We are a start-up selling survey flights, and our first customers are waiting for aircraft.
We need a petrol-driven fixed-wing unmanned aircraft with a pusher propeller, so that the nose stays clear for instruments.

1. Build rate: 60 aircraft a year. The first ones must fly with users soon, and their shape will change after that.
2. Wing span: 2.6 m.
3. Engine: the 30 cc two-stroke that we already buy, 2.7 kW at 8,500 rpm. It has four M5 lugs on 76 x 52 mm, and its carburettor reaches 56 mm behind them.
4. Payload: 4 kg in a box 80 x 80 mm and 100 mm high, held at 4 g. It must be reached from above with the wing in place.
5. Take-off mass: 15 kg at most, which is the limit of our permit. Flights last three hours with the full payload.
6. Speed: stall below 18 m/s, cruise at 25 m/s, top speed 35 m/s.
7. Landing: on its own wheels, on short grass, at a sink rate of 1.5 m/s and full mass.
8. Transport: no piece longer than 1.6 m. Two people rig it with hand tools.
9. Electronics: we supply autopilot, radios and batteries. Leave room for them and wire the controls to them. The engine must stop from an outside switch and by radio.
10. Weather: dry, 0 to 40 °C, with petrol spills.
11. Price: a middle-priced aircraft.
12. Maker: a small prototype and machining shop. It has no laminating room, and there is no money for moulds.

---

**Loads from the brief**

- Flight: 15 kg at 4 g is 589 N of lift, or 294 N a side. The payload presses on its floor with 4 x 9.81 x 4 = 157 N; I use 160 N.
- Thrust: about 2 kW reaches a 560 mm propeller when standing. At 60 % efficiency the ideal disc gives (2 x 1.225 x 0.246 x 1,200²)^(1/3) = 95 N.
- Tail at 35 m/s: 750 Pa x 0.12 m² x a lift coefficient of 0.8 = 72 N.
- Landing: the bow that I choose below gives an estimated 8.25 N/mm at each wheel, or 16,500 N/m for both. With the wing still carrying the weight, the load is 1.5 x √(16,500 x 15) = 746 N, or 373 N a wheel.

**Design decisions**

1. **Two booms carry the tail past the propeller.** A single boom would have to pass under the disc, which lifts the thrust line by 280 mm plus clearance and pitches the nose down whenever the throttle opens. Two booms 656 mm apart leave nearly 40 mm between blade tip and tube. Each is a 20 x 18 carbon tube. Half the tail load on a 0.78 m lever is 28 N m, and 28,000 / 270 mm³ = 104 MPa.

2. **The wing is in three pieces.** Two halves of 1.3 m would also stay within the length limit, but their joint would sit where bending is greatest: 294 N x 0.623 m = 183 N m. At 427 mm from the middle it is 80 N m, and one centre piece then holds both booms. The area is 0.81 m². With a lift coefficient of 1.2, stall is √(2 x 147 / (1.225 x 0.81 x 1.2)) = 15.7 m/s.

3. **Carbon tubes take the bending.** The centre spar is 25 x 23. At the wing screws, 76 mm out, it sees 294 N x 0.547 m = 161 N m, and 161,000 / 435 mm³ = 370 MPa. The joiner, 22.8 x 20, sees 80,000 / 475 = 168 MPa.

4. **Shells are sintered nylon, not laminate or foam.** Laminate needs moulds that a changed shape would scrap. Hot-wired foam needs hand work for every servo bay and boom socket. PA12 powder builds skins of 0.8 to 1.2 mm with ribs, hinge seats and sockets in one go, and a new version costs only a new file. Nylon is soft, so stringers back the skins of the centre wing and panel roots. It also grows: 426 mm x 0.0001 x 20 K = 0.85 mm at each end of the centre wing. The spars are therefore waxed and slide in the plywood end ribs.

5. **Plywood carries point loads in the pod.** Laser-cut birch formers, 3 and 6 mm thick, take wing, gear, tank and engine. The 6 mm firewall sits in a groove between the rear pod's two halves, whose front flange takes the thrust. Aluminium sleeves at the wing and gear screws keep the clamp load off the nylon.

6. **The engine stands on four tubes.** Standoffs of 74 mm and washers of 1.2 mm leave a little over 19 mm behind the carburettor. The 15 mm washers spread each screw's load on the wood.

7. **Fuel sits near the balance point.** The middle of the 5 litre tank is at 22 % of the root chord, and the aircraft balances at 22 to 32 %. The payload rides on a plywood tray ahead of it, under a long hatch. Two ribs, 18 x 3, stiffen the tray: 160 x 142 / 4 / 324 mm³ = 18 MPa.

8. **The main gear is its own spring.** It is a 7075-T6 strip 6 mm thick, 54 mm wide in the middle and 26 mm at the wheels. At its screws, 373 N x 257 mm / 258 mm³ = 372 MPa, against a yield near 500. The nose wheel trails on a sprung rocker and steers by ±30°.

9. **Each control has its own servo, linked one to one.** I allow a third of stall torque for steady work. The needs are estimates, at 35 m/s for the flying controls.

| Control | Needs | Steady | Stall |
|---|---|---|---|
| Aileron | 0.6 N m | 0.4 | 1.2 |
| Elevator | 0.4 | 0.5 | 1.5 |
| Rudder | 0.16 | 0.14 | 0.42 |
| Nose wheel | 0.35 | 0.5 | 1.5 |

Ailerons need 0.3 N m and rudders 0.08 N m in cruise, so only long full deflection at top speed overloads them. That stays open: they need 1.8 and 0.48 N m of stall torque, or throws limited at speed.

10. **Power and wiring.** A 76 Wh pack at a mean 12 W lasts six hours. Each servo has a resettable fuse on the distribution board. Ignition has its own pack, an outside switch and a radio cut-off in series. Blind-mate plugs join the wing leads. Tail leads run inside the booms and are plugged by hand.

**Making, at 60 a year**

- Shells, surfaces, covers, spinner and boom inserts: nylon powder printing. Hollow surfaces need vents for the powder, and long shells are split and lapped. All but the inserts are painted.
- Formers, tray and ribs: laser-cut plywood, sealed against fuel, located by tabs and ledges.
- Hubs and most spacers: turned 6061-T6. Standoffs: sawn tube, faced.
- Main bow: laser-cut strip, rolled at shoulders and knees. Rocker plates: laser-cut stainless steel, bent.
- Tiller and steering blocks: milled.
- Bought: engine, propeller, tank, carbon tubes, servos, tyres, 625 bearings, hinges, plugs and screws.

**Assembly and service**

1. Build the rear plywood frame and close the pod halves on it and the firewall.
2. Bolt on the main gear, then throttle servo, engine and silencer.
3. Build and bond on the front pod; fit nose gear, tank, tray and packs.
4. Bolt on the centre wing with four M5 screws.
5. Screw the tailplane between the fins, plug in the tail leads, slide in the booms, and tighten two pinch bolts and one cross bolt on each.
6. Slide on the outer panels and lock each with one screw.
7. Fit the propeller, set trim weights for the payload, and close the hatch.

Tray and tank come out through the hatch. Servos on covers come out with their covers.

**Check against the brief**

- Changing shape: met; no part that the shop makes needs a mould. 60 a year: to be tested.
- Span: met, 2,600 mm.
- Engine: met, on its own lug pattern.
- Payload: box and access met, with 173 mm between the hatch flanges and 200 mm of height in the middle; the 4 g hold is to be tested. The belly has no camera opening, so each sensor that looks down needs one cut.
- 15 kg and three hours: to be tested. The empty airframe is budgeted at 7.8 kg, but I estimate 8.95 kg with packs, radios and one trim weight, about half a kilogram over budget, which must be saved or come out of the fuel. With 4 kg aboard and no trim weight, 15 − 8.85 − 4 = 2.15 kg of fuel remains, so the engine may burn 0.7 kg an hour. A full tank and full payload together exceed 15 kg, so fuel must then be weighed in.
- Speeds: stall worked at 15.7 m/s; all to be flown. At 8,500 rpm a 9-inch pitch advances 32 m/s, so 35 m/s needs a thrust sum or a coarser propeller.
- Wing at 4 g: to be load tested. Single fields of skin may dimple from about 3 g. They need more stringers, or proof that they still carry twist. The tubes' maker must confirm 370 MPa.
- Landing: bow stress met by calculation for one landing, 372 MPa against 500; fatigue at its screw holes is to be worked out; whole gear to be drop tested. The propeller stands 123 mm clear, but in an 8° flare it may touch from about 1.9 m/s of sink.
- Transport length: met. The pod with engine, spinner and pitot tube is longest, at 1,366 mm.
- Rigging by two people: to be tested.
- Engine stop: met, as switch and cut-off each break the ignition supply. Electronics: wired, with room for the units drawn; the sizes of your own must be confirmed.
- Weather: growth allowed for; to be tested. Servos are unsealed; the throttle's, beside the carburettor, must be sealed.
- Price: not costed; printing quotes come first.
- Balance: payloads under 3 kg need 100 g steel discs in the nose, up to eleven with none aboard. That is the price of a payload ahead of the wing.

design.py (build123d, millimetres) builds the pieces and their assembly, and ends with product, the parts list, where each made piece names the folder of its shop programs. Its other words: bodies: what moves as one, the first standing still; joins: how the copies of a body hold; joints: a tree, each at 0 in the pose drawn; stops: copies that meet at the end of a range; loops: pins that close a linkage; rolls: how it runs on the floor; springs: their two ends; cables: drawn only; order: each copy with the way it comes from, and how far; show: about six seconds of the product at work; along: threaded on before the wire is fixed; carries: the load of its use; yearly: how many are made in a year; spec: the ratings, loads, sizes and flows of such a product; drives: what moves each axis; tools: tool points with their payload; balances: it walks, flies, swims or balances. Part 1 of 4:

FILE: design.py
"""Twin-boom pusher UAV of 2600 span with a 30 cc petrol engine.

x runs along the span toward the left wing, y aft, z up from the floor. The shells are lofted about this aircraft datum.
"""

import math
from bisect import bisect
from collections import defaultdict
from functools import cache

from build123d import *


# ---------------------------------------------------------------- sizes

POD_WALL, HATCH_WALL, SKIN = 1.2, 0.9, 0.8
BOND = 0.15  # glue line
LAP = 14
SEAM = 0.8  # gap round the hatch and the control surfaces
PLY, THICK_PLY = 3, 6
M4_CLEAR, M5_CLEAR, AXLE_HOLE, CROSS_HOLE, PIN_HOLE = 4.5, 5.5, 5.2, 3.1, 2.1
BAR_EDGE, BUSH_EDGE = 0.5, 0.3  # chamfers
TAIL_PIN_TAP = (4, 13, 17)  # thread, its depth, the drill's depth
CRUSH_D, CRUSH_BORE = 7, 5.3  # sleeves that take a screw's clamp load through the nylon

# Pod: y, half width, belly, shoulder, crown, roundness of the bilge
POD = [
    (5, 1, 333, 334, 335, 1.0),
    (25, 35, 288, 334, 387, 1.0),
    (70, 57, 266, 336, 427, 1.0),
    (130, 74, 255, 340, 459, 1.0),
    (210, 87, 248, 346, 485, 0.95),
    (310, 97, 245, 354, 497, 0.85),
    (410, 102, 245, 362, 498, 0.72),
    (510, 102, 245, 372, 495, 0.62),
    (604, 102, 245, 388, 490, 0.54),
    (650, 99, 246, 430, 494, 0.5),
    (682, 96, 247, 470, 499, 0.48),
    (705, 94, 248, 493, 503, 0.47),
    (752, 92, 249, 508, 512, 0.45),
    (910, 86, 252, 497, 502, 0.45),
    (1017, 75, 252, 476, 493, 0.55),
    (1095, 67, 252, 455, 484, 0.7),
]
NOSE, POD_END = POD[0][0], POD[-1][0]
POD_SPLIT = 604  # the hatch ends here; the pod is in two lengths, the rear one in halves
SADDLE = (752, 910)
ROOT_BLEND = [(78, 14), (86, 12), (92, 7), (96, 2.5), (100, 0)]  # x, and how far the wing's nose swells into the pod
BELLY_LAPS, CROWN_LAPS = ((664, 746), (768, 890), (984, 1046)), ((618, 744), (920, 1026))  # between the rear pod's halves
HATCH_FRONT = [(56, 420), (92, 405), (128, 369)]  # y, z along the front seam
HATCH_SILL = (POD_SPLIT, 404)
HATCH_FLANGE, HATCH_RIM, FLANGE_THICK = 13, 9, 1.5
HATCH_PEG, PEG_AT = (4, 3.5), (8.5, 55)  # diameter and length; in from the flank and along the sill
LATCH_AT, LATCH_LEAN = (101.5, 541, 399), 5
LATCH_HOLES, KEEPER_HOLES = ((0, -8), (0, -24)), ((-3, 12), (3, 12))
PITOT_AT, PITOT_TIP, PITOT_D, PITOT_SLEEVE = (69, 148, 346), -50, 7, 10
PANEL_X, PANEL_Z, PANEL_SIZE = -103, 341, (48, 30)  # two pads on the right flank keep the switches away from the fuel
SWITCH_Y, FUEL_Y = (404, 426), (553, 535)  # master and ignition; filler and vent
BULGE_AT, BULGE_R, HOT_GAP = (49, 298), 29, 10  # the bulge ahead of the silencer, and the air left round the silencer
WHIP_AT, WHIP_REACH, WHIP_LENGTH = (80, 972, 280), 26, 181

# Frame inside the pod
BAY_FORMER_Y, HATCH_FORMER_Y, CRADLE_Y, WING_FORMER_Y, GEAR_FORMER_Y, FIREWALL_Y = 262, 570, 650, 756, 898, 1054
RING = 15  # width of a former's ring
LEDGE, FIREWALL_FLANGE = (1.2, 3), (2.4, 8)  # thickness and height of the rings inside the pod that the formers bear on
DRAIN_D, DRAIN_X, DRAIN_Y = 5, -20, (540, 630, 710, 800, 1000)  # one in each bay, on the side away from the exhaust
RAIL_X, RAIL_TOP, RAIL_TAB, RAIL_TAB_X = 71, 290, 8, (75, 83)  # the tank slides out between the rails
FAIRLEAD_AT, FAIRLEAD_SIZE = (85, 362), (32, 12)
TRAY_FRONT, TRAY_HALF, TRAY_TONGUE, TRAY_SCREW_X, TRAY_SCREW_Y = 296, 83, 45, 77.5, (390, 550)
TRAY_TOP = RAIL_TOP + PLY
PAYLOAD_Y, PAYLOAD_SLOTS = 490, (128, 70)
TRAY_RIB, TRAY_RIB_TABS, TRAY_RIB_Y, PAYLOAD_STOP_Y = (136, 18), (24, 80), (476, 504), 434  # length and height; a tab's width and their pitch
TRIM_WEIGHT, TRIM_WEIGHTS, TRIM_AT, TRIM_STUD = (58, 5), 1, 206, 70  # steel discs of 100 g; how many are fitted; their stud's height up the nose leg, and its length
SEAT_TOP, WING_BOLT_X, WING_BOLT_Y, WING_BOLT_GRIP = 449, 76, (797, 878), 22  # the bolts stand close to the flanks, which hang from the seat
GEAR_PAD_TOP, GEAR_PLATE_END = 258, 977
TANK_SIZE, TANK_R, TANK_WALL, TANK_END, TANK_BOTTOM = (140, 278, 148), 28, 1.5, 896, 271
TANK_FRONT = TANK_END - TANK_SIZE[1]
CRADLE_TOP, REAR_FORMER_TOP = TANK_BOTTOM + 60, GEAR_PAD_TOP + 110
TANK_PAD, PAD_WIDTH, TANK_WINDOW = 3, 12, 120  # foam on the formers' edges leaves the tank room to swell; the leads pass in a window over it
TANK_STRAP_Y, STRAP_WIDTH, STRAP_THICK = 675, 20, 1.5
TANK_CAP, TANK_NIPPLES = 96, (10, 0, -10)
FIREWALL_WAYS = [(-50, 452), (-52, 403), (-50, 352)]  # throttle lead, fuel, ignition supply
GROMMET_HOLE, GROMMET_BORE = 10, 6

# Electronics
BOARD_SIZE, BOARD_CORNER, BOARD_Y, BOARD_HOLES, BOARD_LIFT = (76, 40, 1.6), 3, 406, (32, 14), 18
BOARD_PLUGS = {"supply": (-20, -13), "autopilot": (10, -13), "right wing": (-15, 14), "left wing": (12, 14), "cut-off": (10, 0), "steering": (30, 0), "throttle": (-30, 0)}
# Case width, length, height and corner; the ends that have sockets; its middle
TRAY_UNITS = {
    "Autopilot": ((50, 80, 16, 6), (1, -1), (0, 340)),
    "Regulator": ((30, 52, 15, 2), (1, -1), (-56, 400)),
    "Power module": ((16, 30, 10, 2), (1, -1), (-64, 352)),
    "Flight fuse": ((14, 30, 12, 2), (1, -1), (-62, 315)),
    "Ignition fuse": ((14, 30, 12, 2), (1, -1), (-42, 315)),
    "Ignition cut-off": ((16, 36, 8, 2), (1, -1), (-42, 352)),
    "Satellite receiver": ((32, 32, 12, 8), (1,), (56, 316)),
    "Airspeed sensor": ((18, 28, 12, 1.5), (1, -1), (63, 352)),
    "Receiver": ((24, 40, 13, 2), (1, -1), (40, 355)),
    "Telemetry radio": ((26, 50, 11, 2), (1, -1), (56, 402)),
}
# The packs stand on the nose deck, where they keep the empty aircraft on its nose wheel; by x and y from the nose leg
PACKS = {"Flight battery": ((21, 136, 57, 2), (1,), (-47.5, 59.5)), "Ignition battery": ((20, 70, 38, 2), (1,), (48, 35))}
UNITS = {**TRAY_UNITS, **PACKS, "Ignition box": ((44, 66, 24, 4), (1, -1), (-10, 328))}  # behind the firewall, by x and z

# Aerofoils by station: leading edge along the chord and across it, chord, thickness, camber, rise of the trailing edge
JOINT_X, PANEL_SPLIT, TIP_X, HALF_SPAN = 426, 745, 1275, 1300  # an outer panel is in two lengths
WING = {0: (682, 469, 335, 60, 17, 0), JOINT_X: (682, 469, 335, 60, 17, 0), TIP_X: (682, 483, 270, 38, 8, 8), HALF_SPAN: (700, 480, 226, 7, 0, 4)}
JOINT_GAP = 1
BOOM_X, TAIL_Z, TAIL_HALF = 328, 428, 298
FIN = {
    z: (y, BOOM_X, chord, thick, 0, 0)
    for z, y, chord, thick in [(330, 1825, 157, 12), (415, 1699, 249, 23), (441, 1698, 246, 24), (625, 1862, 172, 15), (640, 1878, 164, 13.5), (650, 1894, 153, 12), (657, 1922, 128, 9), (662, 1965, 88, 5), (666, 2030, 25, 2)]
}
TAILPLANE = {x: (1742, TAIL_Z, 200, 26, 0, 0) for x in (-BOOM_X, BOOM_X)}
TRIM_TAB = [(1896, 403), (1926, 330)]

# Wing structure
SPAR_AT, SPAR_D, SPAR_BORE, SPAR_END = (775, 489), 25, 23, 1035
JOINER_D, JOINER_BORE, JOINER_IN, JOINER_OUT = 22.8, 20, 200, 140
REAR_SPAR_AT, REAR_SPAR_D, REAR_SPAR_BORE, DOWEL_D, DOWEL_IN, DOWEL_OUT = (892, 484), 10, 8, 7.7, 35, 110
LEAD_IN, RIB_PLAY = (1, 2.5), 0.1  # cones on joiner and dowel; the plywood ribs fit the tubes closely, and set their distance
RIB, CENTRE_RIBS, ROOT_RIBS, TIP_RIBS = 0.8, (102, 160, 215, 272), (530, 630, 730), (835, 930, 1025, 1120, 1255)
STOUT_RIB, STOUT_RIBS = 2.4, (WING_BOLT_X, BOOM_X)  # they tie the bolts and the booms to both spars
LEAD_WAYS = {WING_BOLT_X: ((850, 486), 28), BOOM_X: ((846, 484), 14)}
HOLLOW_TO, LAP_TO = 0.975, 0.94  # share of the chord at which the solid trailing edge begins: in wing and tailplane; in fins, laps and tips
CENTRE_STRINGERS = 5, {1: [0.15 + 0.075 * k for k in range(9)], -1: [0.2 + 0.13 * k for k in range(4)]}
PANEL_STRINGERS = 6, {1: [0.2 + 0.12 * k for k in range(5)], -1: [0.25 + 0.17 * k for k in range(3)]}
WING_PLUG_AT, CENTRE_PLUG_AT, PLUG_SIZE = (855, 486), (24, 840), (26, 12, 12)
PLUG_FLANGE, PLUG_SEAT, PLUG_FLOAT = (32, 0.3), 0.5, 0.8  # length and thickness; its back, from the middle of the joint; float of the contacts
TAB_SIZE, TAB_Z = (16, 5), 492
LOCK_AT, LOCK_TOP = (411, 821), TAB_Z + TAB_SIZE[1] / 2 + WING_BOLT_GRIP
BLISTER_X, BLISTER_BOTTOM = 400, 426
WING_AERIAL_AT, LIGHT_AT, LIGHT_D = (811, 801, 460), (1290, 792, 494), 11

# Booms and tail
BOOM_D, BOOM_BORE, BOOM_RISE = 20, 18, 1
BOOM_ENTRY, BOOM_FRONT, BOOM_BACK = 1697, 805, 70  # y where it enters the fin; its lengths ahead of and behind that
BOOM_BOLT, PYLON_END, SOCKET_D, BOOM_GRIP = 745, 682, 24, 28  # ahead of the fin
CLAMP_AT, CLAMP_EARS, CLAMP_DROP, CLAMP_SLIT = (PYLON_END + 8, BOOM_FRONT - 16), (13, 11), 16, 1.5  # pinch bolts; width and length of their ears
CONDUIT_AT, CONDUIT_TOP, CONDUIT_D = BOOM_FRONT + 34, (BOOM_X - 14, 470), 10  # it leans inboard, to miss the boom's rib
INSERT_LENGTH, INSERT_WEB, INSERT_SLOT = 20, 8, 6
TAIL_PIN_Y, TAIL_PIN_D, TAIL_PIN_IN, TAIL_PIN_OUT = 1796, 8, 25, 32
TAIL_SPAR_Y, TAIL_SPAR_D, TAIL_SPAR_BORE, TAIL_SPAR_OUT = 1856, 8, 6, 16
TAIL_RIBS, TAIL_LEAD_Y = (-200, -100, 100, 200), 1822

# Control surfaces
AILERON_SPAN, AILERON_CHORD, AILERON_HINGES, AILERON_HORN = (780, 1240), 0.75, (22, 160, 300, 438), 90
ELEVATOR_Y, ELEVATOR_HINGES, ELEVATOR_HORN = 1890, (40, 210, 382, 552), 280
RUDDER_TOP, RUDDER_FOOT, RUDDER_HINGES, RUDDER_HORN = (2030, 701), (1884, 436), (104, 180, 272), 246
RUDDER_BOTTOM, RUDDER_GAP = 448, 3
VENT_D, RUDDER_VENTS = 4.5, (125, 160, 212, 259, 282)
THROW, RUDDER_THROW, STEERING_THROW, THROTTLE_THROW = 20, 25, 30, 37.5
HINGE_D, HINGE_LEG = 3, 24

# Servos: case length, width and height; shaft offset; lug length and level; lug holes; arm radius; cover half length and level
STANDARD = dict(case=(40, 20, 36), offset=10, lugs=(54, -14), holes=(48, (-5, 5)), arm=22, cover=(32, 12.5))
MICRO = dict(case=(29, 13, 26), offset=7, lugs=(40, -12), holes=(35, (0,)), arm=16, cover=(25, 9))
SERVO_NECK, LUG_THICK, ARM_THICK, COVER_THICK, COVER_LIP = 5, 2.5, 2, 1.5, 10
LONG_LINK, SHORT_LINK, CLEVIS_SEAT = 74, 60, 10  # pin to pin; pin to the rod's end
COVER_GAP = 0.6  # round a servo's cover
SERVO_PLUG = (26, 10, 3.8)
PILOT, SCREW_CLEAR = 1.7, 2.4  # for 2.2 tapping screws

# Wheels and main gear
MAIN_TYRE, NOSE_TYRE = (105, 36), (80, 26)
MAIN_HUB, NOSE_HUB = (52, 24, 44), (42, 18, 22)  # diameter, width, dish
HUB_FLANGE, HUB_CORE, HUB_BORE, HUB_HOLES = 2, 14, 13, (6, 8, 29)  # count, diameter and circle of the main hubs' holes
BEARING, BEARING_SEAT = (5, 16, 5), 15.99  # 625
SPACER_D, SPACER_BORE, MAIN_SPACER, NOSE_SPACER = 8, 5.1, 17, 7.5
SPACER_FOOT = (14, 7)  # a main spacer stands on it, so that the axle bolt is not bent
MAIN_Y, BOW_TOP, BOW_WIDTH, BOW_THICK = 944, 250, 26, 6
BOW_FLAT, BOW_RADII, BOW_ANGLE, BOW_STRAIGHT = 98, (147.5, 48), 68, 76
BOW_BOLTS = [(x, y) for x in (-40, 40) for y in (-12, 12)]
BOW_MIDDLE = 54
BOW_TAPER = [(48, BOW_MIDDLE), (72, 44), (235, BOW_WIDTH)]

# Nose gear; heights run up the leg from the rocker's pivot
PIVOT_Y, RAKE, LEG_D, LEG_TAIL, LEG_TOP = 128, 5, 10, 16, 246
ROCKER_LEAN, ROCKER_UP, ROCKER_DOWN, ROCKER_WIDTH, ROCKER_THICK = 30, 56, 67, 14, 2
ROCKER_GAP, CRANK_AT, CRANK_ANGLE, CRANK_R = 10.4, 16, 40, 2
BUSH_SEAT, BUSH_D, BUSH_BORE, SPRING_BUSH_D = 6, 5.95, 4.1, 4.7
ROCKER_SWING, STOP_PIN, STOP_PIN_LENGTH, STOP_SEAT = 21, 4, 16, 3.97
BUMPER, BUMPER_DROP, TAIL_FLAT = (8, 10), 12, 6  # diameter and length; how far under the pivot it meets the leg, and the leg's flat begins
SLEEVE_D, SLEEVE_SPAN, POST_AT, POST_REACH = 14, (111, 178), 130, 15
BLOCK_SIZE, BLOCK_AT, BLOCK_HOLES, LEG_BORE = (40, 20, 12), (178, 222), 26, 10.1
TILLER_AT, TILLER_D, TILLER_TIP, TILLER_HIGH, TILLER_PIN = 234.3, 18, 7, 10, 4
NOSE_FORMER_TOP, DECK_END, DECK_HALF, DECK_TAB = 237, 118, 57.5, (24, 40)
POST_D = 4
SPRING_D, SPRING_WIRE, SPRING_COILS = 8, 1.6, 47  # 5.4 N/mm: the wheel lifts at 25 N and meets the bumper at 120 N, over three times its standing load

# Engine and propeller
THRUST_Z, PROP_Y, PROP_D, PROP_HUB, PROP_LEAN = 403, 1262, 560, (44, 20), -11
PROP_PILOT, PROP_PCD, PROP_WASHER = 10, 29, 4
PILOT_LENGTH, PILOT_THREAD, HUB_THREAD = 22, 14, 11.5  # the wooden hub can settle by 2 before anything bottoms
STANDOFF, STANDOFF_TUBE, ENGINE_HOLES, ENGINE_LUG = 74, (10, 6), (76, 52), 7
WIDE_WASHER = (15, 5.3, 1.2)  # ISO 7093 M5
CYLINDER_Y, EXHAUST_Z, EXHAUST_BOLTS, CYLINDER_HALF = 32, -56, 26, 31  # from the lugs and the crank
SILENCER_AT, SILENCER_D, SILENCER_SPAN = (57, -21), 32, (-145, -77)
THROTTLE_X, THROTTLE_SERVO_Z = 19, 453
# Blade: radius, chord, thickness, blade angle
BLADE = [(14, 30, 17, 20), (45, 30, 12, 32), (85, 50, 9, 23), (130, 58, 7, 15.5), (175, 55, 5.5, 11.5), (225, 44, 4, 9), (265, 30, 2.8, 8), (PROP_D / 2, 20, 2, 7.5)]


# ---------------------------------------------------------------- helpers


def sin(degrees):
    return math.sin(math.radians(degrees))


def cos(degrees):
    return math.cos(math.radians(degrees))


def frame(origin, x, z):
    return Plane(origin, x_dir=x, z_dir=z).location


def toward(origin, z):
    return Plane(origin, z_dir=z).location


def spot(place, x=0, y=0, z=0):
    return (place * Pos(x, y, z)).position


def way(place, x=0, y=0, z=0):
    return spot(place, x, y, z) - place.position


def rod(a, b, d):
    a, b = Vector(a), Vector(b)
    return Solid.make_cylinder(d / 2, (b - a).length, Plane(a, z_dir=b - a))


def slab(xs=(-1400, 1400), ys=(-100, 2200), zs=(0, 800)):
    return Solid.make_box(xs[1] - xs[0], ys[1] - ys[0], zs[1] - zs[0], Plane((xs[0], ys[0], zs[0])))


def about(middle, width):
    return middle - width / 2, middle + width / 2


def lever_outline(root_d, tip_d, reach, root=(0, 0), angle=0):
    """Two round ends joined by their tangents."""
    lean = math.degrees(math.acos((root_d - tip_d) / 2 / reach))
    with BuildSketch() as outline:
        Circle(root_d / 2)
        with Locations((reach, 0)):
            Circle(tip_d / 2)
        Polygon(*[(x + d / 2 * cos(lean), s * d / 2 * sin(lean)) for x, d, s in ((0, root_d, -1), (reach, tip_d, -1), (reach, tip_d, 1), (0, root_d, 1))], align=None)
    return Pos(*root) * Rot(0, 0, angle) * outline.sketch


def other_hand(part):
    with BuildPart() as twin:
        add(mirror(part, Plane.YZ, mode=Mode.PRIVATE))
    return twin.part


# ---------------------------------------------------------------- lofts


def pod_row(y):
    """The pod's sizes at y, on curves through the rows that never overshoot them."""
    us = [math.sqrt(row[0] - NOSE) for row in POD]
    u = math.sqrt(max(y - NOSE, 0))
    k = min(bisect(us, u), len(us) - 1) - 1
    h, t, sizes = us[k + 1] - us[k], (u - us[k]) / (us[k + 1] - us[k]), []
    for column in list(zip(*POD))[1:]:
        rates = [(b - a) / (q - p) for a, b, p, q in zip(column, column[1:], us, us[1:])]
        slopes = [rates[0], *(2 * p * q / (p + q) if p * q > 0 else 0 for p, q in zip(rates, rates[1:])), rates[-1]]
        sizes.append((1 + 2 * t) * (1 - t) ** 2 * column[k] + t * t * (3 - 2 * t) * column[k + 1] + h * t * (1 - t) * ((1 - t) * slopes[k] - t * slopes[k + 1]))
    return sizes


def pod_sizes(y, inset=0):
    half, belly, shoulder, crown, bilge = pod_row(y)
    walls = [inset * math.hypot(1, (b - a) / 2) for a, b in zip(pod_row(y - 1), pod_row(y + 1))]
    squareness = max(1 - (crown - shoulder) / half, 0) ** 2
    return half - walls[0], belly + walls[1], shoulder - walls[2] * squareness, crown - walls[3], bilge


def pod_outline(half, belly, shoulder, crown, bilge):
    """A cross-section of the pod, lying on XY."""
    r, h, edges = bilge * half, bilge * min(shoulder - belly, half), []
    flank = [(0, belly), (half - 0.6 * r, belly), (half - 0.15 * r, belly + 0.08 * h), (half, belly + 0.4 * h), (half, belly + 0.7 * h), (half, shoulder)]
    deck = [(half, shoulder), (half, shoulder + 0.55 * (crown - shoulder)), (0.55 * half, crown), (0, crown)]
    for points, side in ((flank, 1), (deck, 1), (deck[::-1], -1), (flank[::-1], -1)):
        edges.append(Edge.make_bezier(*[(side * x, z, 0) for x, z in points]))
    return Wire(edges)


def station(y):
    return Plane.XZ.offset(-y).location


@cache
def pod_body(inset=0, start=NOSE, end=POD_SPLIT):
    """The pod's outer body, or the room that lies inset within it."""
    ys = [NOSE + k * k for k in range(13)] + [*range(185, 590, 44), *range(604, 770, 15), *range(790, POD_END - 10, 36)]
    ys = [start, *(y for y in ys if start + 0.1 + inset < y < end - 8), end]
    return Solid.make_loft([station(y) * pod_outline(*pod_sizes(y, inset)) for y in ys])


def pod_room(wall=POD_WALL):
    return pod_body(wall, NOSE + 3, POD_SPLIT + 1)


def foil_row(stations, at):
    keys = sorted(stations)
    k = min(max(bisect(keys, at), 1), len(keys) - 1)
    t = (at - keys[k - 1]) / (keys[k] - keys[k - 1])
    return [a + (b - a) * t for a, b in zip(stations[keys[k - 1]], stations[keys[k]])]


def foil_point(stations, at, s, side=0, inset=0):
    """A NACA four-digit section at the share s of its chord: side 1 is the upper face, -1 the lower, 0 the camber line."""
    lead, level, chord, thick, camber, rise = foil_row(stations, at)
    half = 5 * thick * (0.2969 * math.sqrt(s) - 0.126 * s - 0.3516 * s**2 + 0.2843 * s**3 - 0.1015 * s**4) + 0.3 * s
    line = camber * (s * (0.8 - s) / 0.16 if s < 0.4 else (0.2 + 0.8 * s - s * s) / 0.36) + rise * s
    turn, swept = math.atan2(math.sqrt(s), 0.1), 2.2 if stations is FIN else 1
    return lead + s * chord + swept * inset * math.cos(turn), level + line + side * (half - inset * math.sin(turn))


def foil_outline(stations, at, inset=0, hollow_to=LAP_TO):
    """The section lying on XY; an inner one stops short of the solid trailing edge."""
    last, count = hollow_to if inset else 1, 11
    points = [(*foil_point(stations, at, last * (1 - cos(90 * k / count)), math.copysign(1, k), inset), 0) for k in range(-count, count + 1)]
    return Wire([Edge.make_spline(points, parameters=list(range(len(points)))), Edge.make_line(points[-1], points[0])])


def span_body(stations, xs, inset=0, hollow_to=LAP_TO):
    return Solid.make_loft([Plane.YZ.offset(x).location * foil_outline(stations, x, inset, hollow_to) for x in xs], ruled=True)


def span_room(stations, xs):
    return span_body(stations, xs, SKIN, HOLLOW_TO)


def fin_body(inset=0):
    zs = sorted(FIN) if not inset else [min(FIN) + inset, *sorted(FIN)[1:-3]]
    return Solid.make_loft([frame((0, 0, z), (0, 1, 0), (0, 0, -1)) * foil_outline(FIN, z, inset) for z in zs], ruled=True)


def foil_half(stations, at, y):
    lead, _, chord, *_ = foil_row(stations, at)
    return foil_point(stations, at, (y - lead) / chord, 1)[1] - foil_point(stations, at, (y - lead) / chord)[1]


def wing_level(x, y, side=0):
    lead, _, chord, *_ = foil_row(WING, x)
    return foil_point(WING, x, (y - lead) / chord, side)[1]


# ---------------------------------------------------------------- axes


class Surface:
    """A control surface. Its frame has x along the hinge line, y aft and z away from the horn."""

    def __init__(self, a, b, up, radii, hinges, horn, servo, link, lean=0):
        a, b = Vector(a), Vector(b)
        along = (b - a).normalized()
        self.place = frame(a, along, Vector(up) - along * Vector(up).dot(along))
        self.length, self.radii, self.servo, self.link = (b - a).length, radii, servo, link
        self.hinge_at, self.hinges = hinges, [self.place * frame((x, 0, 0), (0, 1, 0), (1, 0, 0)) for x in hinges]
        # Horn and servo frames have z along the shaft, x aft and y out along the arm.
        self.horn = self.place * Pos(horn, 0, 0) * Rot(lean, 0, 0) * frame((0, 0, 0), (0, 1, 0), (-1, 0, 0))
        self.shaft = self.horn * Pos(-link, 0, 0)


NOSE_OVER = 1.08  # a surface's round nose over the half thickness of its section
AILERON = Surface(
    *[(x, *foil_point(WING, x, AILERON_CHORD)) for x in AILERON_SPAN], (0, 0, 1),
    [NOSE_OVER * foil_half(WING, x, foil_point(WING, x, AILERON_CHORD)[0]) for x in AILERON_SPAN], AILERON_HINGES, AILERON_HORN, STANDARD, LONG_LINK, 4,
)
ELEVATOR = Surface(
    (2 - TAIL_HALF, ELEVATOR_Y, TAIL_Z), (TAIL_HALF - 2, ELEVATOR_Y, TAIL_Z), (0, 0, 1),
    [NOSE_OVER * foil_half(TAILPLANE, 0, ELEVATOR_Y)] * 2, ELEVATOR_HINGES, ELEVATOR_HORN, STANDARD, LONG_LINK,
)
# Both rudder servos face right, so that they turn the same way
RUDDERS = {side: Surface((side * BOOM_X, *RUDDER_TOP), (side * BOOM_X, *RUDDER_FOOT), (1, 0, 0), (4.2, 7), RUDDER_HINGES, RUDDER_HORN, MICRO, SHORT_LINK) for side in (1, -1)}
RUDDER = RUDDERS[1]
RUDDER_RAKE = (RUDDER_TOP[0] - RUDDER_FOOT[0]) / (RUDDER_TOP[1] - RUDDER_FOOT[1])

BOOM = frame((BOOM_X, BOOM_ENTRY, TAIL_Z), (1, 0, 0), (0, -cos(BOOM_RISE), sin(BOOM_RISE)))  # z forward, y up
PIVOT = Vector(0, PIVOT_Y, NOSE_TYRE[0] / 2 + ROCKER_DOWN * cos(ROCKER_LEAN))
LEG = frame(PIVOT, (1, 0, 0), (0, sin(RAKE), cos(RAKE)))
ROCKER = frame(PIVOT, (0, sin(ROCKER_LEAN), -cos(ROCKER_LEAN)), (1, 0, 0))
# In the rocker's plane: the pin that rests on the leg with the wheel hanging, and the bumper's pin
BUMPER_OFF = BUMPER[0] / 2
BUMPER_R, BUMPER_ANGLE = math.hypot(BUMPER_OFF, BUMPER_DROP), -ROCKER_LEAN - RAKE - ROCKER_SWING - math.degrees(math.atan2(BUMPER_OFF, BUMPER_DROP))
STOPS_AT = [(-(LEG_D + STOP_PIN) / 2 / sin(ROCKER_LEAN + RAKE), 0), (BUMPER_R * cos(BUMPER_ANGLE), BUMPER_R * sin(BUMPER_ANGLE))]
CRANK = HUB_CORE / 2 + NOSE_SPACER - ROCKER_GAP / 2
STEERING_LEVEL = TILLER_AT + TILLER_HIGH - ARM_THICK / 2
STEERING_SHAFT = LEG * frame((0, SHORT_LINK, STEERING_LEVEL), (0, -1, 0), (0, 0, 1))
DECK_TOP = STEERING_LEVEL + STANDARD["lugs"][1]
NOSE_FORMER = LEG * frame((0, -BLOCK_SIZE[1] / 2 - THICK_PLY / 2, 0), (1, 0, 0), (0, -1, 0))
ENGINE_Y = FIREWALL_Y + THICK_PLY + WIDE_WASHER[2] + STANDOFF
ENGINE = Pos(0, ENGINE_Y, THRUST_Z)
HUB_FACE = PROP_Y - PROP_HUB[1] / 2
PROPELLER = Pos(0, HUB_FACE, THRUST_Z) * Rot(0, PROP_LEAN, 0) * frame((0, 0, 0), (0, 0, 1), (0, 1, 0))
THROTTLE_SERVO = frame((THROTTLE_X, FIREWALL_Y + THICK_PLY + STANDARD["cover"][1], THROTTLE_SERVO_Z), (0, 0, 1), (1, 0, 0))
THROTTLE_DROP = THROTTLE_SERVO_Z - THRUST_Z
THROTTLE_SHAFT = frame(THROTTLE_SERVO.position, (0, math.sqrt(SHORT_LINK**2 - THROTTLE_DROP**2), -THROTTLE_DROP), (1, 0, 0))
THROTTLE_Y = spot(THROTTLE_SHAFT, SHORT_LINK).Y
LATCH = frame(LATCH_AT, (0, 1, 0), (cos(LATCH_LEAN), 0, sin(LATCH_LEAN)))  # z out of the flank, y up
LATCHES = [LATCH, frame((-LATCH_AT[0], *LATCH_AT[1:]), (0, -1, 0), (-cos(LATCH_LEAN), 0, sin(LATCH_LEAN)))]
WING_PLUG = frame((JOINT_X + JOINT_GAP / 2, *WING_PLUG_AT), (0, 1, 0), (-1, 0, 0))
CENTRE_PLUG = frame((*CENTRE_PLUG_AT, SEAT_TOP + PLUG_SEAT), (0, 1, 0), (0, 0, 1))
SILL = frame((0, *HATCH_FRONT[2]), (1, 0, 0), (0, HATCH_FRONT[2][1] - HATCH_SILL[1], HATCH_SILL[0] - HATCH_FRONT[2][0]))
PEGS = [(side * (pod_row(HATCH_FRONT[2][0] + PEG_AT[1])[0] - PEG_AT[0]), PEG_AT[1]) for side in (1, -1)]
CONDUIT = spot(BOOM, z=CONDUIT_AT)
CONDUIT_END = Vector(CONDUIT_TOP[0], CONDUIT.Y, CONDUIT_TOP[1])


# ---------------------------------------------------------------- pod and hatch


def hatch_zone(grow):
    """All that lies above the hatch's seam, grown by so much."""
    (y0, z0), _, corner = HATCH_FRONT
    slope = (HATCH_SILL[1] - corner[1]) / (HATCH_SILL[0] - corner[0])
    far = (POD_SPLIT + 40, HATCH_SILL[1] + 40 * slope)
    with BuildPart() as zone:
        with BuildSketch(Plane.YZ):
            with BuildLine():
                ThreePointArc(*HATCH_FRONT)
                Polyline(corner, far, (far[0], 560), (y0 - 30, 560), (y0 - 30, z0 + 7), (y0, z0))
            make_face()
            if grow:
                offset(amount=grow, kind=Kind.INTERSECTION)
        extrude(amount=150, both=True)
    return zone.part


def pilots(place, holes, depth):
    return [place * rod((x, y, 2), (x, y, -depth), PILOT) for x, y in holes]


def ledge(face, side, size=LEDGE, top=600):
    """A ring inside the pod, ahead of (-1) or behind (1) a former's face."""
    (thick, high), y = size, face + side * BOND
    with BuildPart() as ring:
        with BuildSketch(Plane.XZ.offset(-y)):
            with Locations((0, top - 200)):
                Rectangle(300, 400)
            add(Face(pod_outline(*pod_sizes(y, POD_WALL + high))), mode=Mode.SUBTRACT)
        extrude(amount=thick, dir=(0, side, 0))
    return ring.part


def drains(ys):
    return [rod((DRAIN_X, y, 230), (DRAIN_X, y, GEAR_PAD_TOP + 2), DRAIN_D) for y in DRAIN_Y if ys[0] < y < ys[1]]


@cache
def make_pod_front():
    (x, y, z), face = PITOT_AT, THICK_PLY / 2 + BOND
    nose_ledge = NOSE_FORMER * slab((-100, 100), (100, NOSE_FORMER_TOP - 8), (face, face + LEDGE[0])) - pod_body(POD_WALL + LEDGE[1], 82, 185)
    with BuildPart() as flange:  # the hatch rests on it
        add(hatch_zone(FLANGE_THICK) & slab(ys=(0, POD_SPLIT - LAP - 3)))
        add(pod_body(HATCH_FLANGE, 30, POD_SPLIT), mode=Mode.SUBTRACT)
    with BuildPart() as room:
        add(pod_room())
        add(flange.part, mode=Mode.SUBTRACT)
        add([nose_ledge, ledge(BAY_FORMER_Y, -1, top=sill_level(BAY_FORMER_Y) - 8)], mode=Mode.SUBTRACT)
        add(rod((x, 60, z), (x, y + 22, z), PITOT_SLEEVE + 7) + rod((x, 60, z), (x, y + 2, z), PITOT_SLEEVE + 8), mode=Mode.SUBTRACT)
        add([latch * slab(about(0, 14), (-30, -1), (-7, 6)) for latch in LATCHES], mode=Mode.SUBTRACT)
    with BuildPart() as shell:
        add(pod_body())
        add(room.part, mode=Mode.SUBTRACT)
        add(hatch_zone(0), mode=Mode.SUBTRACT)
        with BuildSketch(Plane.YZ.offset(PANEL_X)):
            with Locations(*[(sum(ys) / 2, PANEL_Z) for ys in (SWITCH_Y, FUEL_Y)]):
                RectangleRounded(*PANEL_SIZE, 5)
        extrude(amount=3.5)
        with BuildSketch(Plane.YZ.offset(PANEL_X)):
            with Locations(*[(at, PANEL_Z) for at in SWITCH_Y]):
                Rectangle(12.64, 18.94)  # grips a rocker switch of 12.7 x 19
            with Locations(*[(at, PANEL_Z) for at in FUEL_Y]):
                Circle(4.1)
        extrude(amount=8, both=True, mode=Mode.SUBTRACT)
        add(rod((x, 0, z), (x, y - 7, z), PITOT_SLEEVE + 5) + Pos(x, y - 7, z) * Solid.make_sphere((PITOT_SLEEVE + 4.6) / 2, angle1=-90, angle2=90), mode=Mode.SUBTRACT)
        add(rod((x, 0, z), (x, y + 23, z), PITOT_SLEEVE + 2 * BOND), mode=Mode.SUBTRACT)
        add(LEG * rod((0, 0, SLEEVE_SPAN[0]), (0, 0, SLEEVE_SPAN[1]), SLEEVE_D + 2), mode=Mode.SUBTRACT)
        for latch in LATCHES:
            add([latch * slab(about(0, 11), (-29, 1), (0, 6)), *pilots(latch, LATCH_HOLES, 8)], mode=Mode.SUBTRACT)
        with BuildSketch(Plane(SILL)):  # slots for the hatch's pegs
            with Locations(*PEGS):
                SlotOverall(2 * HATCH_PEG[0] + 1, HATCH_PEG[0] + 0.4, rotation=90)
        extrude(amount=HATCH_PEG[1] + 1, both=True, mode=Mode.SUBTRACT)
        add(drains((NOSE, POD_SPLIT)), mode=Mode.SUBTRACT)
    return shell.part


@cache
def make_hatch():
    ends = (POD_SPLIT - LAP - 6, POD_SPLIT - SEAM)
    with BuildPart() as rim:
        add(slab((-140, 140), (30, ends[0]), (300, 540)))
        add(hatch_zone(-SEAM - FLANGE_THICK), mode=Mode.SUBTRACT)
        add(pod_body(HATCH_RIM, 24, POD_SPLIT), mode=Mode.SUBTRACT)
    with BuildPart() as room:
        add(pod_room(HATCH_WALL))
        add(rim.part, mode=Mode.SUBTRACT)
        add([latch * slab(about(0, 13), (0, 17), (-9.5, 6)) for latch in LATCHES], mode=Mode.SUBTRACT)
    corner = HATCH_FRONT[2]
    with BuildPart() as hatch:
        add(pod_body() & (hatch_zone(-SEAM) & slab(ys=(0, ends[1]))))
        add(room.part, mode=Mode.SUBTRACT)
        with BuildSketch(Plane(SILL)):  # pads that bear on the pod's flange
            with Locations(*[(side * (pod_row(corner[0] + y)[0] - 7.5), y) for y in (40, 230, 390) for side in (1, -1)]):
                Circle(2)
        extrude(amount=SEAM + 0.5)
        add([SILL * rod((*at, SEAM + 0.5), (*at, -HATCH_PEG[1]), HATCH_PEG[0]) for at in PEGS])  # pegs that hold its nose across
        with BuildSketch(Plane.YZ):  # tongue under the front flange
            Polygon((69, 409), (83, 409), (83, 433.9), (80, 432), (80, 411.8), (71, 411.8), align=None)
        extrude(amount=7, both=True)
        for latch in LATCHES:
            add(latch * slab(about(0, 11.4), (4.5, 15.5), (-6, -1)))
            add([latch * slab(about(0, 12), (2, 16), (-1, 6)), *pilots(latch, KEEPER_HOLES, 11)], mode=Mode.SUBTRACT)
    return hatch.part


def root_blend(inset=0):
    """The pod flows out into the wing's nose, ahead of and under it."""
    lead, level, chord, thick, camber, rise = WING[0]
    rows = {x: (lead - swell, level - swell / 2.5, chord + swell, thick + swell / 2, camber, rise) for x, swell in ROOT_BLEND}
    blend = Solid.make_loft([Plane.YZ.offset(x).location * foil_outline(rows, x, inset) for x in rows])
    return blend & (slab((min(rows) + inset, max(rows) - POD_WALL), (0, SADDLE[0] - inset)) if inset else slab(ys=(0, SADDLE[0] - 0.1)))


@cache
def pod_rear():
    (x, z), mouth, (wx, wy, wz) = BULGE_AT, FIREWALL_Y + THICK_PLY + 1, WHIP_AT
    pad, under_seat = ((-52, 52), about(MAIN_Y, BOW_MIDDLE + 2)), SEAT_TOP - THICK_PLY - 1
    with BuildPart() as room:
        add(pod_body(POD_WALL, POD_SPLIT + 4, POD_END + 1))
        add(rod((x, SADDLE[1], z), (x, mouth + 1, z), 2 * (BULGE_R - POD_WALL)))
        add([root_blend(2 * POD_WALL), other_hand(root_blend(2 * POD_WALL))])
        add(slab((-56, 56), (GEAR_FORMER_Y + THICK_PLY + BOND, GEAR_PLATE_END - BOND), (0, GEAR_PAD_TOP)), mode=Mode.SUBTRACT)
        for face, side, top in ((CRADLE_Y + PLY, 1, CRADLE_TOP), (WING_FORMER_Y + PLY, 1, under_seat), (GEAR_FORMER_Y, -1, under_seat), (GEAR_PLATE_END + PLY, 1, REAR_FORMER_TOP)):
            add(ledge(face, side, top=top), mode=Mode.SUBTRACT)
        add([ledge(FIREWALL_Y, -1, FIREWALL_FLANGE), ledge(FIREWALL_Y + THICK_PLY, 1)], mode=Mode.SUBTRACT)  # the firewall's groove; the flange takes the thrust
    with BuildPart() as shell:
        add(pod_body(0, POD_SPLIT, POD_END))
        add(pod_body(POD_WALL + BOND, NOSE + 3, POD_SPLIT + 1) & slab(ys=(POD_SPLIT - LAP, POD_SPLIT + 0.5)))
        add(rod((x, SADDLE[1], z), (x, mouth, z), 2 * BULGE_R))  # bulge
        add(slab(*pad, (BOW_TOP, GEAR_PAD_TOP - 1)))
        add(rod((wx - 20, wy, wz), WHIP_AT, 22))
        add([root_blend(), other_hand(root_blend())])
        add(room.part, mode=Mode.SUBTRACT)
        add(pod_body(2 * POD_WALL + BOND, POD_SPLIT - LAP - 1, POD_SPLIT + 5), mode=Mode.SUBTRACT)
        with BuildSketch(Plane.YZ):  # wing saddle
            with BuildLine():
                seat = Spline([(y, wing_level(0, y, -1) - 0.2) for y in (SADDLE[0] + (SADDLE[1] - SADDLE[0]) * k / 6 for k in range(7))])
                Polyline(seat @ 1, (SADDLE[1], 560), (SADDLE[0], 560), seat @ 0)
            make_face()
        extrude(amount=150, both=True, mode=Mode.SUBTRACT)
        with BuildSketch(Plane.YZ.offset(x - 10)):  # notch for the silencer
            with Locations((POD_END + 10, z + 4)):
                RectangleRounded(2 * (POD_END + 10 - mouth + 2), 2 * BULGE_R, 20)
        extrude(amount=60, mode=Mode.SUBTRACT)
        add(ENGINE * rod(*[(*SILENCER_AT, end) for end in (SILENCER_SPAN[0] - 20, SILENCER_SPAN[1])], SILENCER_D + 2 * HOT_GAP), mode=Mode.SUBTRACT)
        with BuildSketch(Plane.XY.offset(BOW_TOP - 1)):
            with Locations(*[(bx, MAIN_Y + by) for bx, by in BOW_BOLTS]):
                Circle(CRUSH_D / 2 + BOND)
        extrude(amount=12, mode=Mode.SUBTRACT)
        add(drains((POD_SPLIT, POD_END)), mode=Mode.SUBTRACT)
        add(rod((wx - 20, wy, wz), (wx + 1, wy, wz), 8 + 2 * BOND), mode=Mode.SUBTRACT)
    return shell.part


def make_pod_rear_left():
    """It carries the laps that the right half is bonded on."""
    inside = lambda inset: pod_body(inset, POD_SPLIT + 4, POD_END + 1)
    strips = lambda xs: [slab(xs, ys, zs) for laps, zs in ((BELLY_LAPS, (200, 300)), (CROWN_LAPS, (440, 540))) for ys in laps]
    with BuildPart() as laps:
        add([inside(POD_WALL + BOND) & strip for strip in strips((-8, 1))])
        add([inside(POD_WALL / 2) & strip for strip in strips((1, 5))])
        add(inside(2 * POD_WALL + BOND), mode=Mode.SUBTRACT)
    with BuildPart() as half:
        add(pod_rear() & slab(xs=(0, 200)))
        add(laps.part)
    return half.part


def make_pod_rear_right():
    with BuildPart() as half:
        add(pod_rear() & slab(xs=(-200, 0)))
    return half.part


# ---------------------------------------------------------------- features of the flying surfaces


def surface_zone(surface, grow):
    """The room that a control surface takes, with its round nose, grown by so much."""
    wires, (r0, r1) = [], surface.radii
    for x in (-grow, surface.length + grow):
        r = r0 + (r1 - r0) * x / surface.length
        back = 0.5 * r + grow if grow > 0 else -grow  # a fixed lip is cut back to a blunt edge
        y, r = -back if grow > 0 else back, r + grow
        z = math.sqrt(r * r - y * y)
        corners = [(x, y, -z), (x, y, -40), (x, 150, -40), (x, 150, 40), (x, y, 40), (x, y, z)]
        wires.append(Wire([Edge.make_three_point_arc(corners[-1], (x, -r, 0), corners[0]), *(Edge.make_line(a, b) for a, b in zip(corners, corners[1:]))]))
    zone = surface.place * (Solid.make_loft(wires, ruled=True) if r0 != r1 else Solid.extrude(Face(wires[0]), (surface.length + 2 * grow, 0, 0)))
    if surface is RUDDER:
        zone &= slab(zs=(RUDDER_BOTTOM - grow - (RUDDER_GAP - SEAM) * (grow > 0), 800))
    return zone


def cover_extent(servo):
    """A servo's cover in the servo's frame: along the case, and along the shaft."""
    return about(-servo["offset"], 2 * servo["cover"][0]), (-SERVO_NECK - servo["case"][2] - 6, COVER_LIP)


def cover_holes(servo):
    (x0, x1), (z0, z1) = cover_extent(servo)
    return [(x, z) for x in (x0 + 4, x1 - 4) for z in (z0 + 4, z1 - 4)]


def hinge_seat(surface, d, length):
    """A raked rudder is put on from straight behind, so its hinges' seats open upward."""
    with BuildPart() as seat:
        add(rod((0, 0, 0), (-length, 0, 0), d))
        if surface is RUDDER:
            with BuildSketch(Plane.XZ):
                Polygon((0, 0), (-length, 0), (-length, -d / 2), (0, -d / 2 - length * RUDDER_RAKE), align=None)
            extrude(amount=d / 2 - 0.01, both=True)
    return seat.part


def fixed_bosses(surface):
    """What stands inside the fixed shell: hinge bosses and the frame of the servo's hatch."""
    (x0, x1), (z0, z1), level = *cover_extent(surface.servo), surface.servo["cover"][1]
    hinges = [hinge * hinge_seat(surface, HINGE_D + 3, HINGE_LEG + 1) for hinge in surface.hinges]
    return [*hinges, surface.shaft * slab((x0 - 1.8, x1 + 1.8), (level - COVER_THICK - 5.5, level + 12), (z0 - 1.8, z1 + 1.8))]


def fixed_cuts(surface):
    (x0, x1), (z0, z1), level = *cover_extent(surface.servo), surface.servo["cover"][1]
    deep = (level - COVER_THICK - 6, level)
    bay = slab((x0 - COVER_GAP, x1 + COVER_GAP), (level - COVER_THICK, level + 12), (z0 - COVER_GAP, z1 + COVER_GAP))
    bay += [slab((x0 + 2, x1 - 2), deep, (z0 + 8, z1 - 8)), slab((x0 + 8, x1 - 8), deep, (z0 + 2, z1 - 2))]
    bay += [rod((x, deep[0], z), (x, level, z), PILOT) for x, z in cover_holes(surface.servo)]
    return [surface.shaft * bay, *(hinge * hinge_seat(surface, HINGE_D + 2 * BOND, HINGE_LEG + 2) for hinge in surface.hinges)]


def horn_foot(servo):
    """Where a horn stands in its surface: along the chord, and its depth past the middle."""
    return ((3, 24), -1) if servo is STANDARD else ((4, 15), 6)


def control_surface(surface, outer, inner):
    (h0, h1), depth = horn_foot(surface.servo)
    nose, swing = max(surface.radii) + 2, RUDDER_THROW + 2
    mouth = 8 * nose if surface is ELEVATOR else 2.2 + nose * sin(swing) / cos(swing)
    with BuildPart() as pocket:  # room for the fixed half of a hinge to swing in
        with BuildSketch():
            Polygon((3, -2.2), (3, 2.2), (0, 2.2), (-nose, mouth), (-nose, -mouth), (0, -2.2), align=None)
        extrude(amount=2.6, both=True)
    with BuildPart() as room:
        add(inner & surface_zone(surface, -SKIN))
        if surface is RUDDER:  # its thin top is solid
            add(surface.place * slab((0, surface.hinge_at[0]), (-20, 200), (-50, 50)), mode=Mode.SUBTRACT)
        add([hinge * (slab((-nose, 5), (-nose, nose), about(0, 7.4)) + rod((0, 0, 0), (HINGE_LEG + 1, 0, 0), HINGE_D + 3)) for hinge in surface.hinges], mode=Mode.SUBTRACT)
        add(surface.horn * slab((-5, h1 + 2), (-depth - 2, 30), about(0, ARM_THICK + 2.4)), mode=Mode.SUBTRACT)
    with BuildPart() as part:
        add(outer & surface_zone(surface, 0))
        add(room.part, mode=Mode.SUBTRACT)
        add([hinge * (pocket.part + rod((0, 0, 0), (HINGE_LEG + 2, 0, 0), HINGE_D + 2 * BOND)) for hinge in surface.hinges], mode=Mode.SUBTRACT)
        add(surface.horn * slab((h0 - 5, h1 + BOND), (-depth - BOND, 30), about(0, ARM_THICK + 2 * BOND)), mode=Mode.SUBTRACT)
        if surface is RUDDER:  # vents
            vents = [rod((x, -nose, 0), (x, 2, 0), VENT_D) for x in RUDDER_VENTS]
        else:
            vents = [rod((x - 9, 11, 0), (x + 9, 11, 0), VENT_D) for x in (0, surface.length)]
        add([surface.place * vent for vent in vents], mode=Mode.SUBTRACT)
    return part.part

def wing_rib(x):
    """A rib with its collar for the spar, and windows ahead of and behind it."""
    depth = lambda s: foil_point(WING, x, s, 1)[1] - foil_point(WING, x, s, -1)[1]
    a, b = (Vector(foil_point(WING, x, s)) for s in (0.5 if x > TIP_RIBS[1] else 0.45, 0.58 if x > PANEL_SPLIT else 0.53))
    with BuildPart() as rib:
        with BuildSketch(Plane.YZ.offset(x)):
            with Locations((850, 490)):
                Rectangle(360, 90)
            with Locations(foil_point(WING, x, 0.13)):
                Circle(depth(0.13) / 2 - 5, mode=Mode.SUBTRACT)
            if x in STOUT_RIBS:
                with Locations(LEAD_WAYS[x][0]):
                    Circle(LEAD_WAYS[x][1] / 2, mode=Mode.SUBTRACT)
            else:
                SlotCenterPoint((a + b) / 2, b, depth(0.58) - 9, mode=Mode.SUBTRACT)
            if x < PANEL_SPLIT:
                with Locations(foil_point(WING, x, 0.77)):
                    Circle(depth(0.8) / 2 - (9 if x in STOUT_RIBS else 4), mode=Mode.SUBTRACT)
        extrude(amount=(STOUT_RIB if x in STOUT_RIBS else RIB) / 2, both=True)
        if x < SPAR_END:
            add(rod((x - 4, *SPAR_AT), (x + 4, *SPAR_AT), SPAR_D + 3))
    return rib.part


def stringers(sizes, xs, lower_end):
    """Blades under the skin, each at one share of the chord."""
    (depth, shares), corners = sizes, ((1, 1), (-1, 1), (-1, -1), (1, -1))
    section = lambda x, y, z: Wire.make_polygon([(x, y + u * RIB / 2, z + v * (SKIN + depth)) for u, v in corners])
    return [Solid.make_loft([section(x, *foil_point(WING, x, s, side)) for x in ends], ruled=True) for side, ends in ((1, xs), (-1, (xs[0], lower_end))) for s in shares[side]]


def plug_window(depth):
    return slab(about(0, PLUG_SIZE[0] + 2 * BOND), about(0, PLUG_SIZE[1] + 2 * BOND), depth)


# ---------------------------------------------------------------- wing


def pod_notches(grow):
    """Where the centre wing gives way to the pod's fairings."""
    side = lambda y: (pod_row(y)[0] if y > SADDLE[0] + 5 else ROOT_BLEND[-1][0]) + 0.6 + grow
    with BuildPart() as notches:
        with BuildSketch(Plane.XY.offset(420)):
            for ys in ((670, SADDLE[0] + 0.6 + grow), (1025, 965, SADDLE[1] - 0.6 - grow)):
                with BuildLine():
                    Polyline(*[(side(y), y) for y in ys], (-30, ys[-1]), (-30, ys[0]), close=True)
                make_face()
        extrude(amount=120, dir=(0, 0, 1))
    return notches.part


def blister(inset):
    """Fairing under the wing's lock."""
    with BuildPart() as fairing:
        for z, (y0, y1), width in ((BLISTER_BOTTOM + inset, (798, 905), 16), (472 + 2 * inset, (762, 960), 26)):
            with BuildSketch(Plane.XY.offset(z)):
                with Locations((BLISTER_X, (y0 + y1) / 2)):
                    SlotOverall(y1 - y0 - 3 * inset, width - 2 * inset, rotation=90)
        loft()
        fillet(fairing.faces().sort_by(Axis.Z)[0].edges(), 5 - inset)
    return fairing.part


@cache
def centre_half():
    (lx, ly), lock, r = LOCK_AT, (TAB_Z + TAB_SIZE[1] / 2, 540), SOCKET_D / 2
    rib_face, (ears, ear) = JOINT_X - PLY - BOND, CLAMP_EARS
    with BuildPart() as pylon:
        with BuildSketch(Plane(BOOM * frame((0, 0, 0), (0, 0, 1), (1, 0, 0)))):
            with BuildLine():
                cone = TangentArc((BOOM_FRONT + 30, r), (BOOM_FRONT + 66, 0), tangent=(1, 0))
                Polyline(cone @ 1, (PYLON_END, 0), (PYLON_END, r), cone @ 0)
            make_face()
        revolve(axis=Axis(BOOM.position, way(BOOM, z=1)))
        with BuildSketch(Plane.YZ.offset(BOOM_X)):
            Polygon((CONDUIT.Y - 18, CONDUIT.Z), (1006, CONDUIT.Z), (1000, 471), (CONDUIT.Y - 30, 471), align=None)
        extrude(amount=2, both=True)
        add(rod(CONDUIT, CONDUIT_END, CONDUIT_D + 3))
        add([BOOM * slab(about(0, ears), (-CLAMP_DROP - ear / 2, 0), about(z, ear)) for z in CLAMP_AT])
        add(BOOM * rod(*[(x, 0, BOOM_BOLT) for x in about(0, BOOM_GRIP)], 10))
    with BuildPart() as room:
        add(span_room(WING, (-1, JOINT_X + 1)))
        add(blister(SKIN))
        add(pod_notches(SKIN), mode=Mode.SUBTRACT)
        add([wing_rib(x) for x in CENTRE_RIBS + STOUT_RIBS], mode=Mode.SUBTRACT)
        add(stringers(CENTRE_STRINGERS, (LAP - 3, rib_face), BLISTER_X - 18), mode=Mode.SUBTRACT)
        add([rod((x - 4, *REAR_SPAR_AT), (x + 4, *REAR_SPAR_AT), REAR_SPAR_D + 3) for x in CENTRE_RIBS + STOUT_RIBS], mode=Mode.SUBTRACT)
        add([rod((WING_BOLT_X, y, 440), (WING_BOLT_X, y, 540), 13.5) for y in WING_BOLT_Y], mode=Mode.SUBTRACT)
        add(rod((lx, ly, lock[0]), (lx, ly, lock[1]), CRUSH_D + 5.5) + slab((lx, rib_face), about(ly, 6), lock), mode=Mode.SUBTRACT)  # the lock's boss bears on the end rib
    with BuildPart() as half:
        add(span_body(WING, (0, JOINT_X)))
        add([blister(0), pylon.part])
        add(pod_notches(0), mode=Mode.SUBTRACT)
        add(room.part, mode=Mode.SUBTRACT)
        add([rod((WING_BOLT_X, y, SEAT_TOP), (WING_BOLT_X, y, 465), 15) for y in WING_BOLT_Y])
        add(CENTRE_PLUG * slab(about(0, PLUG_FLANGE[0]), about(0, PLUG_SIZE[1] + 3), (PLUG_SEAT, PLUG_SIZE[2] - 1)))
        add(rod((lx, ly, LOCK_TOP - 5), (lx, ly, LOCK_TOP), CRUSH_D + 4))
        add([rod((-1, *at), (JOINT_X - 30, *at), d + 2 * BOND) for at, d in ((SPAR_AT, SPAR_D), (REAR_SPAR_AT, REAR_SPAR_D))], mode=Mode.SUBTRACT)
        add([rod((WING_BOLT_X, y, 440), (WING_BOLT_X, y, 480), CRUSH_D + 2 * BOND) + rod((WING_BOLT_X, y, SEAT_TOP + WING_BOLT_GRIP), (WING_BOLT_X, y, 540), 10.6) for y in WING_BOLT_Y], mode=Mode.SUBTRACT)
        add([CENTRE_PLUG * plug_window((-1, 20)), rod((lx, ly, TAB_Z), (lx, ly, 540), CRUSH_D + 2 * BOND)], mode=Mode.SUBTRACT)
        add(BOOM * rod((0, 0, PYLON_END - 1), (0, 0, BOOM_FRONT), BOOM_D + 0.3), mode=Mode.SUBTRACT)
        add(BOOM * rod((0, 0, BOOM_FRONT - 1), (0, 0, BOOM_FRONT + 40), BOOM_BORE), mode=Mode.SUBTRACT)
        add([rod(CONDUIT, CONDUIT_END, CONDUIT_D), BOOM * rod((-20, 0, BOOM_BOLT), (20, 0, BOOM_BOLT), 4.3)], mode=Mode.SUBTRACT)
        add(BOOM * slab(about(0, CLAMP_SLIT), (-30, 0), (PYLON_END - 1, BOOM_FRONT + 12)), mode=Mode.SUBTRACT)  # two pinch bolts draw it shut on the boom
        add([BOOM * rod((-20, -CLAMP_DROP, z), (20, -CLAMP_DROP, z), M4_CLEAR) for z in CLAMP_AT], mode=Mode.SUBTRACT)
    return half.part


def spigot(x, ys=(600, 1100)):
    """The lap that reaches from one length of wing into the next, toward -x; it tapers for a lead-in."""
    with BuildPart() as lap:
        add(Solid.make_loft([Plane.YZ.offset(at).location * foil_outline(WING, x, SKIN + BOND + lead) for at, lead in ((x - LAP + 4, 0.4), (x, 0))], ruled=True))
        add(span_body(WING, (x, x + 3), SKIN / 2))
        add(slab(ys=ys), mode=Mode.INTERSECT)
        add(span_body(WING, (x - LAP, x + 4), 2 * SKIN + BOND + 0.5), mode=Mode.SUBTRACT)
    return lap.part


@cache
def make_centre_wing_left():
    with BuildPart() as wing:
        add(centre_half())
        add(spigot(0, (SADDLE[0] + 3, SADDLE[1] - 3)))
    return wing.part


def make_centre_wing_right():
    return other_hand(centre_half())


@cache
def make_panel_root_left():
    root = JOINT_X + JOINT_GAP
    with BuildPart() as room:
        add(span_room(WING, (root - 0.5, PANEL_SPLIT + 1)))
        add([wing_rib(x) for x in ROOT_RIBS], mode=Mode.SUBTRACT)
        add(stringers(PANEL_STRINGERS, (root + PLY + BOND, ROOT_RIBS[-1]), ROOT_RIBS[-1]), mode=Mode.SUBTRACT)
        add(rod((ROOT_RIBS[0] - 4, *REAR_SPAR_AT), (ROOT_RIBS[0] + 4, *REAR_SPAR_AT), DOWEL_D + 3), mode=Mode.SUBTRACT)
    with BuildPart() as panel:
        add(span_body(WING, (root, PANEL_SPLIT)))
        add(room.part, mode=Mode.SUBTRACT)
        add(rod((root, *SPAR_AT), (PANEL_SPLIT, *SPAR_AT), SPAR_D + 2 * BOND), mode=Mode.SUBTRACT)
        add(rod((root, *REAR_SPAR_AT), (root + DOWEL_OUT + 2, *REAR_SPAR_AT), DOWEL_D + 2 * BOND), mode=Mode.SUBTRACT)
    return panel.part


def make_panel_root_right():
    return other_hand(make_panel_root_left())


@cache
def make_panel_tip_left():
    (ax, ay, az), (lx, ly, lz) = WING_AERIAL_AT, LIGHT_AT
    with BuildPart() as room:
        add(span_room(WING, (PANEL_SPLIT - 1, TIP_X)))
        add(span_body(WING, (TIP_X, TIP_X + 17), 1.6 * SKIN))
        add(surface_zone(AILERON, SEAM + SKIN), mode=Mode.SUBTRACT)
        add([wing_rib(x) for x in TIP_RIBS], mode=Mode.SUBTRACT)
        for boss in [*fixed_bosses(AILERON), rod((ax, ay, az), (ax, ay, az + 9), 12), slab((lx - 11, HALF_SPAN), (ly - 3, ly + 35), (lz - 9, 540))]:
            add(boss, mode=Mode.SUBTRACT)
    with BuildPart() as panel:
        add(span_body(WING, (PANEL_SPLIT, TIP_X, HALF_SPAN)))
        add(surface_zone(AILERON, SEAM), mode=Mode.SUBTRACT)
        add(rod((ax, ay, az), (ax, ay, az + 8), 17))
        add(room.part, mode=Mode.SUBTRACT)
        add(spigot(PANEL_SPLIT))
        add(rod((PANEL_SPLIT - 20, *SPAR_AT), (SPAR_END + 1, *SPAR_AT), SPAR_D + 2 * BOND), mode=Mode.SUBTRACT)
        add([*fixed_cuts(AILERON), rod((ax, ay, az - 1), (ax, ay, az + 12), 8 + 2 * BOND)], mode=Mode.SUBTRACT)
        with BuildSketch(Plane.YZ.offset(lx - LIGHT_D / 2)):  # seat of the tip light
            with Locations((ly + 15, lz)):
                RectangleRounded(31, LIGHT_D + 0.6, 1)
        extrude(amount=20, mode=Mode.SUBTRACT)
        add(rod((lx - 13, ly + 15, lz), (lx, ly + 15, lz), 5 + 2 * BOND), mode=Mode.SUBTRACT)
    return panel.part


def make_panel_tip_right():
    return other_hand(make_panel_tip_left())


@cache
def make_aileron_left():
    xs = (AILERON_SPAN[0] - 20, AILERON_SPAN[1] + 20)
    return control_surface(AILERON, span_body(WING, xs), span_room(WING, xs))


def make_aileron_right():
    return other_hand(make_aileron_left())


# ---------------------------------------------------------------- tail


def across_tail(y, xs, d):
    return rod((xs[0], y, TAIL_Z), (xs[1], y, TAIL_Z), d)


def fin(side):
    """Both fins are drawn on the left boom; their stubs face the tailplane."""
    stub, r = BOOM_X - TAIL_HALF - 0.2, SOCKET_D / 2
    out = lambda a, b: sorted((BOOM_X + side * a, BOOM_X + side * b))
    (ty, tz), (by, bz) = TRIM_TAB
    tab_line = frame((BOOM_X, ty, tz), (1, 0, 0), (0, by - ty, bz - tz))
    with BuildPart() as fairing:
        with BuildSketch(Plane(BOOM * frame((0, 0, 0), (0, 0, -1), (1, 0, 0)))):
            with BuildLine():
                flank = Spline((-3, r + 0.5), (50, r + 2.5), (100, r + 2), (175, 4))
                Polyline(flank @ 1, (175, 0), (-3, 0), flank @ 0)
            make_face()
        revolve(axis=Axis(BOOM.position, way(BOOM, z=1)))
    with BuildPart() as room:
        add(fin_body(SKIN))
        add(span_body(TAILPLANE, out(-stub - 1, 0), SKIN))
        add(surface_zone(RUDDER, SEAM + SKIN), mode=Mode.SUBTRACT)
        for boss in [
            BOOM * rod((0, 0, 5), (0, 0, -BOOM_BACK - 2), SOCKET_D),
            across_tail(TAIL_PIN_Y, out(-stub - 2, 20), TAIL_PIN_D + 5),
            across_tail(TAIL_SPAR_Y, out(-stub - 2, 20), TAIL_SPAR_D + 3.5),
            tab_line * slab((-20, 20), about(0, 3), (-2, 90)),
            slab(ys=(ty - 1, 2100), zs=about(tz, 3)),
            *fixed_bosses(RUDDER),
        ]:
            add(boss, mode=Mode.SUBTRACT)
    with BuildPart() as shell:
        add(fin_body())
        add(fairing.part)
        add(span_body(TAILPLANE, out(-stub, 0)))
        add(surface_zone(RUDDER, SEAM), mode=Mode.SUBTRACT)
        add(room.part, mode=Mode.SUBTRACT)
        add(fixed_cuts(RUDDER), mode=Mode.SUBTRACT)
        add(BOOM * (rod((0, 0, 5), (0, 0, -BOOM_BACK), BOOM_D + 2 * BOND) + rod((0, 0, -BOOM_BACK + 1), (0, 0, -BOOM_BACK - 4), BOOM_BORE - 1)), mode=Mode.SUBTRACT)
        add(across_tail(TAIL_PIN_Y, out(-stub - 1, TAIL_HALF + TAIL_PIN_OUT - BOOM_X), TAIL_PIN_D + 0.3), mode=Mode.SUBTRACT)
        add([across_tail(TAIL_PIN_Y, out(0, 30), M4_CLEAR) + across_tail(TAIL_PIN_Y, out(11, 30), 8.4)], mode=Mode.SUBTRACT)
        add(across_tail(TAIL_SPAR_Y, out(-stub - 1, 0), TAIL_SPAR_D + 0.3), mode=Mode.SUBTRACT)
        add(slab(ys=(ty, 2100), zs=about(tz, SEAM)), mode=Mode.SUBTRACT)  # trim tab
        add(tab_line * slab((-20, 20), about(0, SEAM), (0, 90)) - fin_body(0.5), mode=Mode.SUBTRACT)
        add(tab_line * rod((0, -4, 35), (0, 4, 35), 5), mode=Mode.SUBTRACT)
    return shell.part


def make_fin_left():
    return fin(1)


def make_fin_right():
    return fin(-1)
